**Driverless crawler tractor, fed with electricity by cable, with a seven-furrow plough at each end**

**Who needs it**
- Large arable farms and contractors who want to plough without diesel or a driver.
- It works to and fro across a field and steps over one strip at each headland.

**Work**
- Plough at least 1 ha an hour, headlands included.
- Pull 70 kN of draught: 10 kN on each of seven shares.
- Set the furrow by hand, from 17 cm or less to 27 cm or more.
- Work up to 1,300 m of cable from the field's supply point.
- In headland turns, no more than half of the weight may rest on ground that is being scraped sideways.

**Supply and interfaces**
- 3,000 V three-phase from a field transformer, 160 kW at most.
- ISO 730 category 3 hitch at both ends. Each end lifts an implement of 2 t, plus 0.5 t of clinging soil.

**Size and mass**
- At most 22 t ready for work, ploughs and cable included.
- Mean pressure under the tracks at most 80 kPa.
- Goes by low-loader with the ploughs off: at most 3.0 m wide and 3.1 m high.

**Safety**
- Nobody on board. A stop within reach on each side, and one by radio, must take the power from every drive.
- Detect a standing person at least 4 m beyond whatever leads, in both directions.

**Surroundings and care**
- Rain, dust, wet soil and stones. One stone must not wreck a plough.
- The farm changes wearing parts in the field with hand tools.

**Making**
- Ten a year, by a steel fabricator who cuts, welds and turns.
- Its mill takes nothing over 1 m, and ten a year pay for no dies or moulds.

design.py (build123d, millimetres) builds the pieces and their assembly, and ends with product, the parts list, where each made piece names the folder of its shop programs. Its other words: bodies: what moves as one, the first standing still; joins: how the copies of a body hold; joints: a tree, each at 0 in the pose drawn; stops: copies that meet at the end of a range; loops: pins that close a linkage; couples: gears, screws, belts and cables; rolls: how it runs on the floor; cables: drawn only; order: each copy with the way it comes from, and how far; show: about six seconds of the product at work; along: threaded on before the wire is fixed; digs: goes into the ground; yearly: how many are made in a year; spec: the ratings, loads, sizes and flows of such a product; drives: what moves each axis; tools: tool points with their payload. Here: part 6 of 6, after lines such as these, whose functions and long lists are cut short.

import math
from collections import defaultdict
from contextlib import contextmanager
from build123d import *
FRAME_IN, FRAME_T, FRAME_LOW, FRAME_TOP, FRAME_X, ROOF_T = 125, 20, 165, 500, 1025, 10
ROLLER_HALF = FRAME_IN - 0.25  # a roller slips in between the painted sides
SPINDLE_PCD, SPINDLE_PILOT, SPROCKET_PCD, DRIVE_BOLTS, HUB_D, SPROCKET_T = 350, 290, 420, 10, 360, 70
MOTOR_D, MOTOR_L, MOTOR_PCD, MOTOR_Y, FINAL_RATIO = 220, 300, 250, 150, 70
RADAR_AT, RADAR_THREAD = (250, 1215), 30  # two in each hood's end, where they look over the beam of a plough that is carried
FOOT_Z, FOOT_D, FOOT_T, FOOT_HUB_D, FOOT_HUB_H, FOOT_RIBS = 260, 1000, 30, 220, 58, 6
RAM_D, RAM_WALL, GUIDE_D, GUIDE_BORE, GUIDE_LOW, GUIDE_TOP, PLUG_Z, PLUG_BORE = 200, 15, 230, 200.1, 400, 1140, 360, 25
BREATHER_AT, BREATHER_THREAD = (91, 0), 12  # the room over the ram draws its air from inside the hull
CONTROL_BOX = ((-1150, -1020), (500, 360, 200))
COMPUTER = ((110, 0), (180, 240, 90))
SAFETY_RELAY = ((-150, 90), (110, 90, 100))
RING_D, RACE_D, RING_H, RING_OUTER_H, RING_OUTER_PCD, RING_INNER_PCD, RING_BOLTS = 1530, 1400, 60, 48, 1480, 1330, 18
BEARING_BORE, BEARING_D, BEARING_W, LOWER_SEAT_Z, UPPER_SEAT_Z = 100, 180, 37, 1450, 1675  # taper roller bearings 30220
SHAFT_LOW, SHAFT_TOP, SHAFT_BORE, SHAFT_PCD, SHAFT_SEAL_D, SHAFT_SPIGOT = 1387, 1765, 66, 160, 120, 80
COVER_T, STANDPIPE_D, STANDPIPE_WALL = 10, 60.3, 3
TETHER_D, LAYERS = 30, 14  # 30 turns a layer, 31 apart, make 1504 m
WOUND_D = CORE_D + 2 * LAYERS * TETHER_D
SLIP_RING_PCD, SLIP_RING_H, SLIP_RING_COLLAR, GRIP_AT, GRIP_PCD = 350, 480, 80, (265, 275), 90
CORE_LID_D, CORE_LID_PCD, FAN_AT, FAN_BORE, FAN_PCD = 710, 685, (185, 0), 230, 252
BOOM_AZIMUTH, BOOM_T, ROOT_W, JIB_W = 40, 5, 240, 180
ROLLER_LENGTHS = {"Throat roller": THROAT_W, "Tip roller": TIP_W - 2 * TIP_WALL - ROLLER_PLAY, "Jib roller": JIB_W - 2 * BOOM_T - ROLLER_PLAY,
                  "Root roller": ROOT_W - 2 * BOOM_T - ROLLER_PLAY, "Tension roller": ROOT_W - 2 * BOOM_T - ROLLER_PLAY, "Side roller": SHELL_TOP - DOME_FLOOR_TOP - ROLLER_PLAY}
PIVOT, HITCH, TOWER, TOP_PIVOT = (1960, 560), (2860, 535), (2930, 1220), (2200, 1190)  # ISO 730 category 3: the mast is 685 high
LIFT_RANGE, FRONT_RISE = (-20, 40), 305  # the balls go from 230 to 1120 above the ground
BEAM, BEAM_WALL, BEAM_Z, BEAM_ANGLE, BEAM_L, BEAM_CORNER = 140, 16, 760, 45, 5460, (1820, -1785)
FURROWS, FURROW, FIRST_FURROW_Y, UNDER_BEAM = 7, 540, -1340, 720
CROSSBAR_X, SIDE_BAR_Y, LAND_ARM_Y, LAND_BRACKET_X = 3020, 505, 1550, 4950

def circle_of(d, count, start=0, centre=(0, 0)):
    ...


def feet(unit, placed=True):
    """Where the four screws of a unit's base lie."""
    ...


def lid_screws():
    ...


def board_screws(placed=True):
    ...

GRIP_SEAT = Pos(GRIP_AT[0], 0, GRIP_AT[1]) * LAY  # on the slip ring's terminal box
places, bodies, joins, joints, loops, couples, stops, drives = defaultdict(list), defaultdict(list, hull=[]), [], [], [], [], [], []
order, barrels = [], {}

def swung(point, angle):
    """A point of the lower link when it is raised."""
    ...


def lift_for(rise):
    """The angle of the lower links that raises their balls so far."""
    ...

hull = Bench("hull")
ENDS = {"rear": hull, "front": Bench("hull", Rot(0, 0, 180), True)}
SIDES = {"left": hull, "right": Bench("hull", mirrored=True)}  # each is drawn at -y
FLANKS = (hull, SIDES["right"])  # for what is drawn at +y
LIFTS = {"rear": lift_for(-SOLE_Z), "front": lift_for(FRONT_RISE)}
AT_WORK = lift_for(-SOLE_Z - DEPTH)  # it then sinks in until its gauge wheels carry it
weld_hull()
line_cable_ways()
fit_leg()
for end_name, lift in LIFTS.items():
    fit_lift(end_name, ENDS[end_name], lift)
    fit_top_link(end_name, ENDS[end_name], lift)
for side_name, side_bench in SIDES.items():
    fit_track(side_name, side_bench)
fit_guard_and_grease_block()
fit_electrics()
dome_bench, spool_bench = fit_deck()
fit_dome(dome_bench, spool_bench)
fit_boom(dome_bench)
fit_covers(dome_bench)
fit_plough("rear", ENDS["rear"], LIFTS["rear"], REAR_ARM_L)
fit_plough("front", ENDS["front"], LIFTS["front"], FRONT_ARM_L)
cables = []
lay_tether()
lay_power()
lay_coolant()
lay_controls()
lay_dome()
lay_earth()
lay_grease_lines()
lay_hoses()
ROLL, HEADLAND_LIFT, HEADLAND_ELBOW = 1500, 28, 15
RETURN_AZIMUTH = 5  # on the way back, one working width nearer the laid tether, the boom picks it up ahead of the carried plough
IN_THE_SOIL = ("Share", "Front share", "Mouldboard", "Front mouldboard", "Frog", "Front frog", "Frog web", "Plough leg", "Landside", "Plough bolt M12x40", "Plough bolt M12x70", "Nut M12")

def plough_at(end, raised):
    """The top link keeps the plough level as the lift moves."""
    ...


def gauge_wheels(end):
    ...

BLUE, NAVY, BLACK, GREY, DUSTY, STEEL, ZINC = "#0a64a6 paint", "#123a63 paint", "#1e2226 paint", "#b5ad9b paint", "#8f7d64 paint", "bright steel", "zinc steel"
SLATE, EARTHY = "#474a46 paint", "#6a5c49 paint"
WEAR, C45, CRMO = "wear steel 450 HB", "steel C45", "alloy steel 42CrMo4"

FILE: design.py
COARSE = {3: 0.5, 6: 1, 8: 1.25, 12: 1.75, 16: 2, 20: 2.5, 24: 3}

# Units that are sold as one and drawn as their fixed and their moving parts
LEG_CYLINDER = "hydraulic cylinder 140/100 x 500, rear flange, 180 bar, with position sensor (encoder) and load-holding valve"
LIFT_RAM = "hydraulic cylinder 100/45 x 340, cross-tube ends for 40 mm pins, 180 bar, with position sensor (encoder)"
TOP_RAM = "hydraulic top link cylinder 90/40 x 250, category 3 ball ends, 180 bar, with position sensor (encoder) and check valves"
ELBOW_ACTUATOR = "electro-hydraulic linear actuator, brushless 24 V 300 W, 40 kN, stroke 80, with holding valve and potentiometer"
IDLER = "excavator idler for 190 pitch, sealed, with its slide blocks"
TRACK_ROLLER = "excavator track roller 155 mm, sealed for life"
FINAL_DRIVE = "planetary track gearbox 70:1, 36 kN m, on taper roller bearings with metal face seal"
TRACK_MOTOR = "liquid-cooled permanent-magnet motor 650 V 70 kW, 235 N m, 470 N m peak, 2900 rpm, with resolver"
SLEWING_RING = "sealed four-point slewing ring bearing 1400, inner gear module 6, 208 teeth"
SLEW_MOTOR = "planetary gear motor, three-phase induction 2.2 kW, 80:1, with 30 N m brake and absolute encoder"
SPOOL_MOTOR = "planetary gear motor, three-phase induction 7.5 kW, 9:1, with 60 N m brake and multi-turn encoder"
WIND_MOTOR = "brushless worm gear servo motor 24 V 200 W, 20:1, with brake and absolute encoder"
BALL_SCREW = "ball screw and nut 25 x 10, thread 1030 long"
SLIP_RING = "through-bore slip ring 3.6 kV 100 A, IP65: three phases, earth, pilot and three ways of 10 A"
ENCLOSURE = "aluminium enclosure 500 x 360 x 200, IP66, with mounting plate, glands and breather"
SWIVEL = "spherical plain thrust bearing GX 80, 80 x 180 x 50, maintenance-free"
BALL_END = "category 3 lower link ball in its weld-in ring, 37.4 x 90 x 45"
RADAR = "safety radar sensor 24 V 3 W, 60 GHz, 9 m, IP67, M30 stud with nut"
WHEEL = "pneumatic implement wheel 800 x 240 with sealed hub bearings, bore 50, 1500 kg"
LINCH_PIN = "linch pin 11 x 45 with spring clip ring, DIN 11023"


def made(folder, finish=BLUE, material="structural steel S355", **more):
    return {"folder": folder, "material": material, "finish": finish, **more}


def bought(name, kilograms, finish, material="steel", **more):
    return {"bought": name, "grams": 1000 * kilograms, "finish": finish, "material": material, **more}


def male(d, start, end, pitch=None):
    return {"male": True, "d": d, "pitch": pitch or COARSE[d], "from": start, "to": end}


def female(d, start, end, pitch=None):
    return male(d, start, end, pitch) | {"male": False}


def tapped(d, points, top, depth):
    return [female(d, (x, y, top), (x, y, top - depth)) for x, y in points]


def plough_bolt(length):
    return bought(f"plough bolt M12 x {length}, countersunk head with square neck, grade 10.9", round(0.006 + 0.0008 * length, 3), "blackened steel", threads=[male(12, (0, 0, -12), (0, 0, -length))])


def cable_roller(piece, axle=False):
    length = ROLLER_LENGTHS[piece]
    name = f"steel roller 40 x {length:.0f} on sealed ball bearings, axle 15 tapped M8" + ", with load cell 2 kN" * (piece == "Tension roller")
    if axle:
        return bought(name, round(0.0013 * length, 2), STEEL, threads=[female(8, (0, 0, k * length / 2), (0, 0, k * (length / 2 - 20))) for k in (-1, 1)])
    return bought(name, round(0.08 + 0.0019 * length, 2), ZINC)


product = {
    "name": "Autonomous cable-fed electric crawler tractor with two ploughs",
    "yearly": 10,
    "pieces": {
        "Hull floor": made("hull_floor"),
        "Hull side": made("hull_side"),
        "End wall": made("end_wall"),
        "Wall rib": made("wall_rib"),
        "Bulkhead": made("bulkhead"),
        "Cross beam": made("cross_beam"),
        "Mount beam": made("mount_beam"),
        "Deck rail": made("deck_rail"),
        "Spine": made("spine"),
        "Cylinder lug": made("cylinder_lug"),
        "Mast arm": made("mast_arm", BLACK),
        "Mast": made("mast", BLACK),
        "Deck": made("deck"),
        "Long deck rib": made("long_deck_rib"),
        "Cross deck rib": made("cross_deck_rib"),
        "Motor guard": made("motor_guard", BLACK, material="mild steel S235"),
        "Hood seal": bought("self-adhesive EPDM sponge strip 15 x 4, cut to length", 0.02, "black rubber", "rubber EPDM"),
        "Right skirt": made("right_skirt"),
        "Left skirt": made("left_skirt"),
        "Skirt stay": made("skirt_stay"),
        "Cabinet hatch": made("cabinet_hatch"),
        "Pump hatch": made("pump_hatch"),
        "Cooler wall": made("cooler_wall"),
        "Hood": made("hood"),
        "Hood end": made("hood_end"),
        "Housing floor": made("housing_floor"),
        "Housing wall": made("housing_wall"),
        "Housing back": made("housing_back"),
        "Housing tab": made("housing_tab"),
        "Housing lid": made("housing_lid"),
        "Satellite antenna": bought("RTK GNSS antenna with receiver and inertial unit, M16 stud", 0.5, "white plastic", "ASA", threads=[male(16, (0, 0, 0), (0, 0, -18))]),
        "Stop button": bought("mushroom emergency stop switch for a 22 mm hole, IP66, two break contacts", 0.056, "red plastic", "pa6", threads=[male(22, (0, 0, 0), (0, 0, -13), 1.5)]),
        "Stop button nut": bought("mushroom emergency stop switch for a 22 mm hole, IP66, two break contacts", 0.004, "grey plastic", "pa6", threads=[female(22, (0, 0, 0), (0, 0, -6), 1.5)]),
        "Horn": bought("warning horn 24 V 20 W in a rain cowl, hollow M16 stud", 1.5, "dark grey plastic", "ABS", threads=[male(16, (0, 0, 0), (0, 0, -16))]),
        "Blanking plug": bought("nylon snap plug for a 16.5 mm hole in 3 mm", 0.001, "#0a64a6 plastic", "pa6"),
        "Radar": bought(RADAR, 0.25, "dark grey plastic", "PBT-GF30", threads=[male(RADAR_THREAD, (0, 0, 0), (0, 0, -18), 1.5)]),
        "Radar nut": bought(RADAR, 0.02, STEEL, "brass", threads=[female(RADAR_THREAD, (0, 0, 0), (0, 0, -6), 1.5)]),
        "Grease block": bought("grease nipple block, three ways, for 6 mm line", 0.9, ZINC),
        "Grease elbow": bought("grease line elbow M6, for 6 mm line", 0.018, ZINC, threads=[male(6, (0, 0, 0), (0, 0, -6))]),
        "Leg guide": made("leg_guide"),
        "Guide flange": made("guide_flange"),
        "Guide gusset": made("guide_gusset"),
        "Leg cylinder barrel": bought(LEG_CYLINDER, 62, BLACK, threads=[female(BREATHER_THREAD, (*BREATHER_AT, GUIDE_TOP + 30), (*BREATHER_AT, GUIDE_TOP), 1.5)]),
        "Breather": bought("breather M12 x 1.5 with sintered bronze filter", 0.02, "bronze", "brass", threads=[male(BREATHER_THREAD, (0, 0, 0), (0, 0, -8), 1.5)]),
        "Leg cylinder rod": bought(LEG_CYLINDER, 46, "chrome", threads=[female(24, (0, 0, GUIDE_LOW), (0, 0, GUIDE_LOW + 50))]),
        "Leg ram": made("leg_ram", "chrome"),
        "Ram plug": made("ram_plug", STEEL),
        "Swivel ball": bought(SWIVEL, 2.2, "ground steel"),
        "Swivel cup": bought(SWIVEL, 3.4, "ground steel"),
        "Foot keeper": made("foot_keeper", ZINC),
        "Foot hub": made("foot_hub", BLACK),
        "Foot plate": made("foot_plate", BLACK),
        "Foot rib": made("foot_rib", BLACK),
        "Frame inner side": made("frame_inner_side", SLATE),
        "Frame outer side": made("frame_outer_side", SLATE),
        "Frame web": made("frame_web", SLATE),
        "Fork rib": made("fork_rib", SLATE),
        "Drive cowl": made("drive_cowl", SLATE),
        "Frame roof": made("frame_roof", SLATE),
        "Carrier ear": made("carrier_ear", SLATE),
        "Guard stay": made("guard_stay", SLATE),
        "Left track guard": made("left_track_guard", GREY),
        "Right track guard": made("right_track_guard", GREY),
        "Outrigger": made("outrigger", SLATE),
        "Mount flange": made("mount_flange", SLATE),
        "Idler yoke": made("idler_yoke", SLATE),
        "Track adjuster": bought("track adjuster: grease cylinder in a preloaded recoil spring, 110 kN", 75, BLACK),
        "Idler axle": bought(IDLER, 25, DUSTY),
        "Idler wheel": bought(IDLER, 105, DUSTY),
        "Track roller shaft": bought(TRACK_ROLLER, 7, DUSTY, threads=[female(24, (0, 0, k * ROLLER_HALF), (0, 0, k * 85)) for k in (-1, 1)]),
        "Track roller shell": bought(TRACK_ROLLER, 25, DUSTY),
        "Track": bought("crawler track chain, 40 links of 190 pitch, with 500 mm single-grouser shoes", 1040, EARTHY),
        "Sprocket": bought("excavator sprocket, 21 teeth for 190 pitch", 55, DUSTY),
        "Final drive spindle": bought(FINAL_DRIVE, 75, GREY, threads=tapped(20, circle_of(SPINDLE_PCD, DRIVE_BOLTS), FRAME_IN, 35) + tapped(12, circle_of(MOTOR_PCD, 4, 45), MOTOR_Y, 25)),
        "Final drive hub": bought(FINAL_DRIVE, 165, GREY, threads=tapped(20, circle_of(SPROCKET_PCD, DRIVE_BOLTS), SPROCKET_T / 2 + 30, 30)),
        "Final drive sun shaft": bought(FINAL_DRIVE, 5, STEEL),
        "Track motor stator": bought(TRACK_MOTOR, 55, BLACK, threads=tapped(8, circle_of(180, 3), MOTOR_L, 20)),
        "Track motor rotor": bought(TRACK_MOTOR, 28, STEEL),
        "Track brake": bought("spring-applied multi-disc brake 24 V 45 W, 300 N m, with resolver", 12, BLACK),
        "Transformer": bought("water-cooled cast-resin transformer 160 kVA, 3 kV to 480 V, three-phase, in a steel case, IP65", 840, "grey paint"),
        "Power pack": bought("hydraulic power pack: 22 kW motor with encoder, 70 l/min pump at 180 bar, 150 l tank", 370, "grey paint"),
        "Drive cabinet": bought("liquid-cooled drive cabinet, IP65: 160 kW regenerative rectifier with line choke, 650 V link, 2 x 250 A and 3 auxiliary inverters with safe torque off, 24 V 80 A supply with fuses and relays", 190, "light grey paint"),
        "Switchgear cabinet": bought("switchgear cabinet 3.6 kV 100 A, IP65: isolator, fuses, vacuum contactor with 24 V coil, earth-fault and pilot relay", 150, "light grey paint"),
        "Cooler": bought("coolant cooler 12 kW with fan 24 V 150 W, pump 24 V 100 W and header tank", 36, BLACK, "aluminium"),
        "Battery": bought("lead-acid control battery 24 V 60 Ah with fuse, in its tray", 42, "black plastic", "PP"),
        "Control box": bought(ENCLOSURE, 7, "light grey paint", "aluminium", threads=tapped(6, lid_screws(), CONTROL_BOX[1][2], 20) + tapped(6, feet(COMPUTER)[::3] + feet(SAFETY_RELAY)[::3], 12, 10) + tapped(3, board_screws(), 12, 10)),
        "Control box lid": bought(ENCLOSURE, 2, "light grey paint", "aluminium"),
        "Navigation computer": bought("fanless navigation computer 24 V 60 W with radio modem, CAN and real-time Ethernet", 3.5, "black anodised aluminium", "aluminium"),
        "Safety controller": bought("two-channel safety controller 24 V with radio stop receiver", 0.6, "yellow plastic", "PC"),
        "Dome box": bought("distribution box 24 V 30 A, IP66, with fuses, two safety contactors and a CAN input module", 2.2, "light grey paint", "aluminium"),
        "Air probe": bought("Pt100 air temperature sensor, 300 long, M16", 0.2, STEEL, "stainless steel", threads=[male(16, (0, 0, 0), (0, 0, -14))]),
        "Dome cable bush": bought("nylon snap bush for a 50 mm hole in 12 mm", 0.007, "black plastic", "pa6"),
        "Bridge cable bush": bought("nylon snap bush for a 50 mm hole in 4 mm", 0.005, "black plastic", "pa6"),
        "Mast cable bush": bought("nylon snap bush for a 14 mm hole in 4 mm", 0.001, "black plastic", "pa6"),
        "Side edging": bought("nylon grommet edging for 20 mm plate, cut to length", 0.045, "black plastic", "pa6"),
        "End edging": bought("nylon grommet edging for 25 mm plate, cut to length", 0.06, "black plastic", "pa6"),
        "Lead grommet": bought("rubber grommet for a 22 mm hole in 20 mm, cable 5 to 6", 0.011, "black rubber", "rubber EPDM"),
        "Earth lug": bought("tinned tube cable lug 16 mm2, M8", 0.012, STEEL, "copper"),
        "Tether grip": bought("flanged cable gland with strain relief clamp, for 30 mm", 1.6, "brass", "brass"),
        "Floor cable bush": bought("nylon snap bush for a 110 mm hole in 15 mm", 0.02, "black plastic", "pa6"),
        "Board spacer": bought("aluminium spacer 3.2 x 6 x 10", 0.001, "aluminium", "aluminium"),
        "Interface board": made("interface_board", "green", "FR4"),
        "Valve block": bought("proportional valve block 24 V, CAN, three sections with float and load-holding valves", 24, "#4a4c48 paint"),
        "Deck grout": bought("steel-filled epoxy liquid shim, 160 MPa, 1.8 kg", 1.8, "dark grey plastic", "epoxy"),
        "Floor grout": bought("steel-filled epoxy liquid shim, 160 MPa, 1.6 kg", 1.6, "dark grey plastic", "epoxy"),
        "Slewing ring outer": bought(SLEWING_RING, 110, BLACK),
        "Slewing ring inner": bought(SLEWING_RING, 122, "blackened steel", threads=tapped(16, circle_of(RING_INNER_PCD, RING_BOLTS), RING_H, 35)),
        "Slew gear motor case": bought(SLEW_MOTOR, 72, "grey paint"),
        "Slew gear motor shaft": bought(SLEW_MOTOR, 6, STEEL),
        "Spool gear motor case": bought(SPOOL_MOTOR, 104, "grey paint"),
        "Spool gear motor shaft": bought(SPOOL_MOTOR, 7, STEEL),
        "Pinion": made("pinion", STEEL, CRMO),
        "Spool gear": made("spool_gear", STEEL, C45),
        "Bearing housing": made("bearing_housing", BLACK),
        "Bearing cover": made("bearing_cover", BLACK),
        "Standpipe": made("standpipe", BLACK),
        "Spool bearing cup": bought("taper roller bearing 30220, 100 x 180 x 37", 1.2, "ground steel"),
        "Spool bearing cone": bought("taper roller bearing 30220, 100 x 180 x 37", 2.45, "ground steel"),
        "Shaft seal": bought("rotary shaft seal 120 x 180 x 13, type AS, nbr", 0.2, "black rubber", "rubber NBR"),
        "Spool shaft": made("spool_shaft", STEEL, CRMO, threads=[male(BEARING_BORE, (0, 0, SHAFT_LOW), (0, 0, SHAFT_LOW + 30), 2)]),
        "Lock nut": bought("bearing lock nut KM20, M100 x 2, self-locking", 0.7, STEEL, threads=[female(BEARING_BORE, (0, 0, 0), (0, 0, -18), 2)]),
        "Slip ring case": bought(SLIP_RING, 26, "grey paint", "aluminium", threads=[female(8, *[tuple((GRIP_SEAT * Pos(x, y, z)).position) for z in (0, -20)]) for x, y in circle_of(GRIP_PCD, 2, 90)]),
        "Slip ring stack": bought(SLIP_RING, 18, "brass", "brass", threads=[female(8, (0, 45, 50), (0, STANDPIPE_D / 2, 50))]),
        "Spool lower flange": made("spool_lower_flange", GREY),
        "Spool core": made("spool_core", GREY),
        "Spool web": made("spool_web", GREY),
        "Spool upper flange": made("spool_upper_flange", GREY),
        "Spool sleeve": made("spool_sleeve", GREY),
        "Spool baffle": made("spool_baffle", GREY),
        "Core lid": made("core_lid", GREY),
        "Spool fan": bought("mixed-flow fan 24 V 190 W, 230 mm, 1100 m3/h at 300 Pa, with guard", 2.6, "black plastic", "aluminium", threads=tapped(6, circle_of(FAN_PCD, 4, 45), 0, 12)),
        "Wound cable": bought("reeling cable 3 kV, 3 x 25 mm2 with earth and pilot, 30 mm, 1500 m", 2700, "yellow rubber", "copper in polyurethane"),
        "Dome floor": made("dome_floor"),
        "Dome shell": made("dome_shell"),
        "Top ring": made("top_ring"),
        "Boom post": made("boom_post"),
        "Cable bridge": made("cable_bridge", GREY),
        "Dome lid": made("dome_lid", BLUE, "steel DC01"),
        "Radio antenna": bought("dome radio antenna 868 MHz and LTE, M16 stud", 0.4, "#e8e0c4 plastic", "ASA", threads=[male(16, (0, 0, 0), (0, 0, -16))]),
        "Guide rod": made("guide_rod", STEEL, "hardened shaft steel"),
        "Carriage plate": made("carriage_plate", GREY),
        "Trumpet cheek": made("trumpet_cheek", GREY),
        "Fairlead foot": made("fairlead_foot", GREY),
        "Bow plate": made("bow_plate", GREY),
        "Bearing keeper": made("bearing_keeper", ZINC),
        "Carriage bush": bought("linear ball bush 30 x 45 x 123, long, centre flange, sealed, 2490 N", 0.6, STEEL),
        "Ball screw": bought(BALL_SCREW, 3.9, STEEL),
        "Ball nut": bought(BALL_SCREW, 0.7, STEEL),
        "Screw bearing outer": {"bought": "BEARING 6203"},
        "Screw bearing inner": {"bought": "BEARING 6203"},
        "Level-wind motor case": bought(WIND_MOTOR, 3.6, BLACK),
        "Level-wind motor sleeve": bought(WIND_MOTOR, 0.3, STEEL),
        "Root side": made("root_side"),
        "Fairlead side": made("fairlead_side"),
        "Root top": made("root_top"),
        "Root bottom": made("root_bottom"),
        "Root cover": made("root_cover"),
        "Elbow doubler": made("elbow_doubler"),
        "Radio post": bought("CAN radio gateway 24 V 2 W with stub aerial, 2.4 GHz, IP67, two M12 sockets, M16 stud", 0.15, "black plastic", "ASA", threads=[male(16, (0, 0, 0), (0, 0, -16))]),
        "Boom grommet": bought("rubber grommet for a 22 mm hole in 5 mm, cable 10", 0.004, "black rubber", "rubber EPDM"),
        "Jib side": made("jib_side"),
        "Jib top": made("jib_top"),
        "Jib bottom": made("jib_bottom"),
        "Wrist stop": made("wrist_stop"),
        "Wrist doubler": made("wrist_doubler"),
        "Hinge boss": made("hinge_boss"),
        "Hinge bush": bought("wrapped composite bush 30 x 34 x 20", 0.03, "bronze", "steel-backed bronze and PTFE"),
        "Tip tube": made("tip_tube"),
        "Tip flange": made("tip_flange"),
        "Head base": made("head_base", ZINC),
        "Head cheek": made("head_cheek", ZINC),
        "Head jaw": made("head_jaw", ZINC),
        "Tether wiper": bought("polyurethane cable wiper for 30 mm, for a 70 mm hole in 8 mm", 0.05, "black rubber", "TPU"),
        "Throat roller": cable_roller("Throat roller"),
        "Throat roller axle": cable_roller("Throat roller", axle=True),
        "Tip roller": cable_roller("Tip roller"),
        "Tip roller axle": cable_roller("Tip roller", axle=True),
        "Jib roller": cable_roller("Jib roller"),
        "Jib roller axle": cable_roller("Jib roller", axle=True),
        "Root roller": cable_roller("Root roller"),
        "Root roller axle": cable_roller("Root roller", axle=True),
        "Tension roller": cable_roller("Tension roller"),
        "Tension roller axle": cable_roller("Tension roller", axle=True),
        "Side roller": cable_roller("Side roller"),
        "Side roller axle": cable_roller("Side roller", axle=True),
        "Root pin": made("root_pin", ZINC, CRMO),
        "Jib pin": made("jib_pin", ZINC, CRMO),
        "Elbow pin": made("elbow_pin", ZINC, CRMO),
        "Wrist pin": made("wrist_pin", ZINC, CRMO),
        "Lift pin": made("lift_pin", ZINC, CRMO),
        "Anchor pin": made("anchor_pin", ZINC, CRMO),
        "Hitch pin": made("hitch_pin", ZINC, CRMO),
        "Top pin": made("top_pin", ZINC, CRMO),
        "Tower pin": made("tower_pin", ZINC, CRMO),
        "Elbow actuator barrel": bought(ELBOW_ACTUATOR, 14, BLACK),
        "Elbow actuator rod": bought(ELBOW_ACTUATOR, 4, "chrome"),
        "Lift cylinder barrel": bought(LIFT_RAM, 18, BLACK),
        "Lift cylinder rod": bought(LIFT_RAM, 11, "chrome"),
        "Top link barrel": bought(TOP_RAM, 16, ZINC),
        "Top link rod": bought(TOP_RAM, 8, "chrome"),
        "Lower link": made("lower_link", BLACK),
        "Ball socket": bought(BALL_END, 0.85, STEEL),
        "Hitch ball": bought(BALL_END, 0.55, STEEL),
        "Lift lever": made("lift_lever", BLACK),
        "Torsion tube": made("torsion_tube", BLACK),
        "Rocker boss": made("rocker_boss", BLACK),
        "Pivot bush": bought("wrapped composite bush 60 x 65 x 40", 0.15, "bronze", "steel-backed bronze and PTFE"),
        "Pivot shaft": made("pivot_shaft", ZINC, CRMO),
        "Plough beam": made("plough_beam"),
        "Rear wheel arm": made("rear_wheel_arm"),
        "Front wheel arm": made("front_wheel_arm"),
        "Crossbar": made("crossbar"),
        "Side bar": made("side_bar"),
        "Land wheel bracket": made("land_wheel_bracket"),
        "Land wheel arm": made("land_wheel_arm"),
        "Arm cap": made("arm_cap"),
        "Tube cap": made("tube_cap"),
        "Tower plate": made("tower_plate"),
        "Hitch lug": made("hitch_lug"),
        "Hitch boss": made("hitch_boss"),
        "Pin stop": made("pin_stop"),
        "Adjuster cheek": made("adjuster_cheek", BLACK),
        "Adjuster back": made("adjuster_back", BLACK),
        "Adjuster end": made("adjuster_end", BLACK),
        "Depth pin stop": made("depth_pin_stop", BLACK),
        "Wheel slider": made("wheel_slider", BLACK),
        "Depth pin": made("depth_pin", ZINC, CRMO),
        "Axle plate": made("axle_plate", BLACK),
        "Stub axle": made("stub_axle", BLACK),
        "End washer": made("end_washer", ZINC),
        "Wheel rim": bought(WHEEL, 24, "#d4d8dc paint"),
        "Tyre": bought(WHEEL, 26, "#a9aa9f rubber", "rubber"),

        "Clamp plate": made("clamp_plate"),
        "Holder cheek": made("holder_cheek"),
        "Plough leg": made("plough_leg"),
        "Frog web": made("frog_web", NAVY),
        "Brace": made("brace", NAVY, "mild steel S235"),
        "Frog": made("frog", NAVY),
        "Mouldboard": made("mouldboard", NAVY, WEAR, inside="bright steel"),
        "Share": made("share", STEEL, WEAR),
        "Front frog": made("front_frog", NAVY),
        "Front mouldboard": made("front_mouldboard", NAVY, WEAR, inside="bright steel"),
        "Front share": made("front_share", STEEL, WEAR),
        "Landside": made("landside", NAVY, WEAR),
        "Bolt M6x12, nylon patch": {"bought": "ISO4017 M6x12"},
        "Bolt M6x16, thread lock": {"bought": "ISO4017 M6x16"},
        "Bolt M6x35, thread lock": {"bought": "ISO4017 M6x35"},
        "Bolt M8x12, thread lock": {"bought": "ISO4017 M8x12"},
        "Bolt M8x16, thread lock": {"bought": "ISO4017 M8x16"},
        "Bolt M8x20, thread lock": {"bought": "ISO4017 M8x20"},
        "Bolt M8x25, thread lock": {"bought": "ISO4017 M8x25"},
        "Bolt M8x30, thread lock": {"bought": "ISO4017 M8x30"},
        "Bolt M12x20, thread lock": {"bought": "ISO4017 M12x20"},
        "Bolt M12x25, thread lock": {"bought": "ISO4017 M12x25"},
        "Bolt M12x30, thread lock": {"bought": "ISO4017 M12x30"},
        "Bolt M12x35, thread lock": {"bought": "ISO4017 M12x35"},
        "Bolt M16x30, thread lock": {"bought": "ISO4017 M16x30"},
        "Bolt M16x45, thread lock": {"bought": "ISO4017 M16x45"},
        "Bolt M16x70": {"bought": "ISO4017 M16x70"},
        "Bolt M16x150": {"bought": "ISO4017 M16x150"},
        "Bolt M20x50, thread lock": {"bought": "ISO4017 M20x50"},
        "Bolt M20x60": {"bought": "ISO4017 M20x60"},
        "Bolt M20x100": {"bought": "ISO4017 M20x100"},
        "Bolt M20x220": {"bought": "ISO4017 M20x220"},
        "Bolt M24x45, thread lock": {"bought": "ISO4017 M24x45"},
        "Bolt M24x160, thread lock": {"bought": "ISO4017 M24x160"},
        "Shear bolt M16x90": {"bought": "ISO4017 M16x90"},
        "Nut M20": {"bought": "ISO7040 M20"},
        "Nut M16": {"bought": "ISO7040 M16"},
        "Nut M12": {"bought": "ISO7040 M12"},
        "Thin nut": {"bought": "ISO4035 M16"},
        "Plough bolt M12x40": plough_bolt(40),
        "Plough bolt M12x70": plough_bolt(70),
        "Set screw, thread lock": {"bought": "ISO4026 M8x16"},
        "Cap screw M12x35": {"bought": "ISO4762 M12x35"},
        "Cap screw M6x25": {"bought": "ISO4762 M6x25"},
        "Cap screw M3x20": {"bought": "ISO4762 M3x20"},
        "Circlip 30": bought("circlip DIN 471, 30 mm", 0.005, "blackened steel", "spring steel"),
        "Circlip 32": bought("circlip DIN 471, 32 mm", 0.005, "blackened steel", "spring steel"),
        "Circlip 40": bought("circlip DIN 471, 40 mm", 0.005, "blackened steel", "spring steel"),
        "Linch pin": bought(LINCH_PIN, 0.045, ZINC),
        "Linch pin ring": bought(LINCH_PIN, 0.008, ZINC, "spring steel", flexible=True),
    },
    "bodies": dict(bodies),
    "joins": joins,
    "joints": joints,
    "loops": loops,
    "couples": couples,
    "stops": stops,
    "drives": drives,
    # each lift carries its plough, and the soil that clings to it
    "tools": [{"on": f"Crossbar-{k + 1}", "at": ENDS[name].point(swung(HITCH, lift)[0] + CROSSBAR_X - HITCH[0], 0, swung(HITCH, lift)[1] + BEAM_Z - HITCH[1]), "payload_kg": 500} for k, (name, lift) in enumerate(LIFTS.items())],
    "rolls": {"along": [-1, 0, 0], "wheels": [["left sprocket", "Sprocket-1"], ["right sprocket", "Sprocket-2"]], "driven_by": "left sprocket"},
    "digs": [f"{piece}-{k + 1}" for piece in IN_THE_SOIL for k in range(len(places[piece]))],
    "cables": cables,
    "order": order,
    "show": [
        {"move": plough_at("rear", AT_WORK), "seconds": 0.5},
        {"move": {"roll": ROLL, "spool": math.degrees(2 * ROLL / (WOUND_D + TETHER_D)), "level-wind": -120, **gauge_wheels("rear")}, "seconds": 1.5, "steady": True},
        {"move": {**plough_at("rear", HEADLAND_LIFT), "elbow": HEADLAND_ELBOW, "leg": FOOT_Z}, "seconds": 1},
        {"move": {"dome": RETURN_AZIMUTH - BOOM_AZIMUTH, "elbow": HEADLAND_ELBOW, "leg": 0, "level-wind": -400}, "seconds": 1},
        {"move": {**plough_at("front", AT_WORK), **plough_at("rear", lift_for(FRONT_RISE)), "elbow": 0}, "seconds": 1},
        {"move": {"roll": 0, "spool": 0, "level-wind": -280, **gauge_wheels("front")}, "seconds": 1.5, "steady": True},
    ],
    "spec": {
        "grams": 20_000_000,
        "volts": 3000,
        "watts": 160_000,
        "loads": [{"on": f"Share-{k + 1}", "newtons": 10_000, "way": [1, 0, 0]} for k in range(FURROWS)],  # 70 kN of draught
    },
}
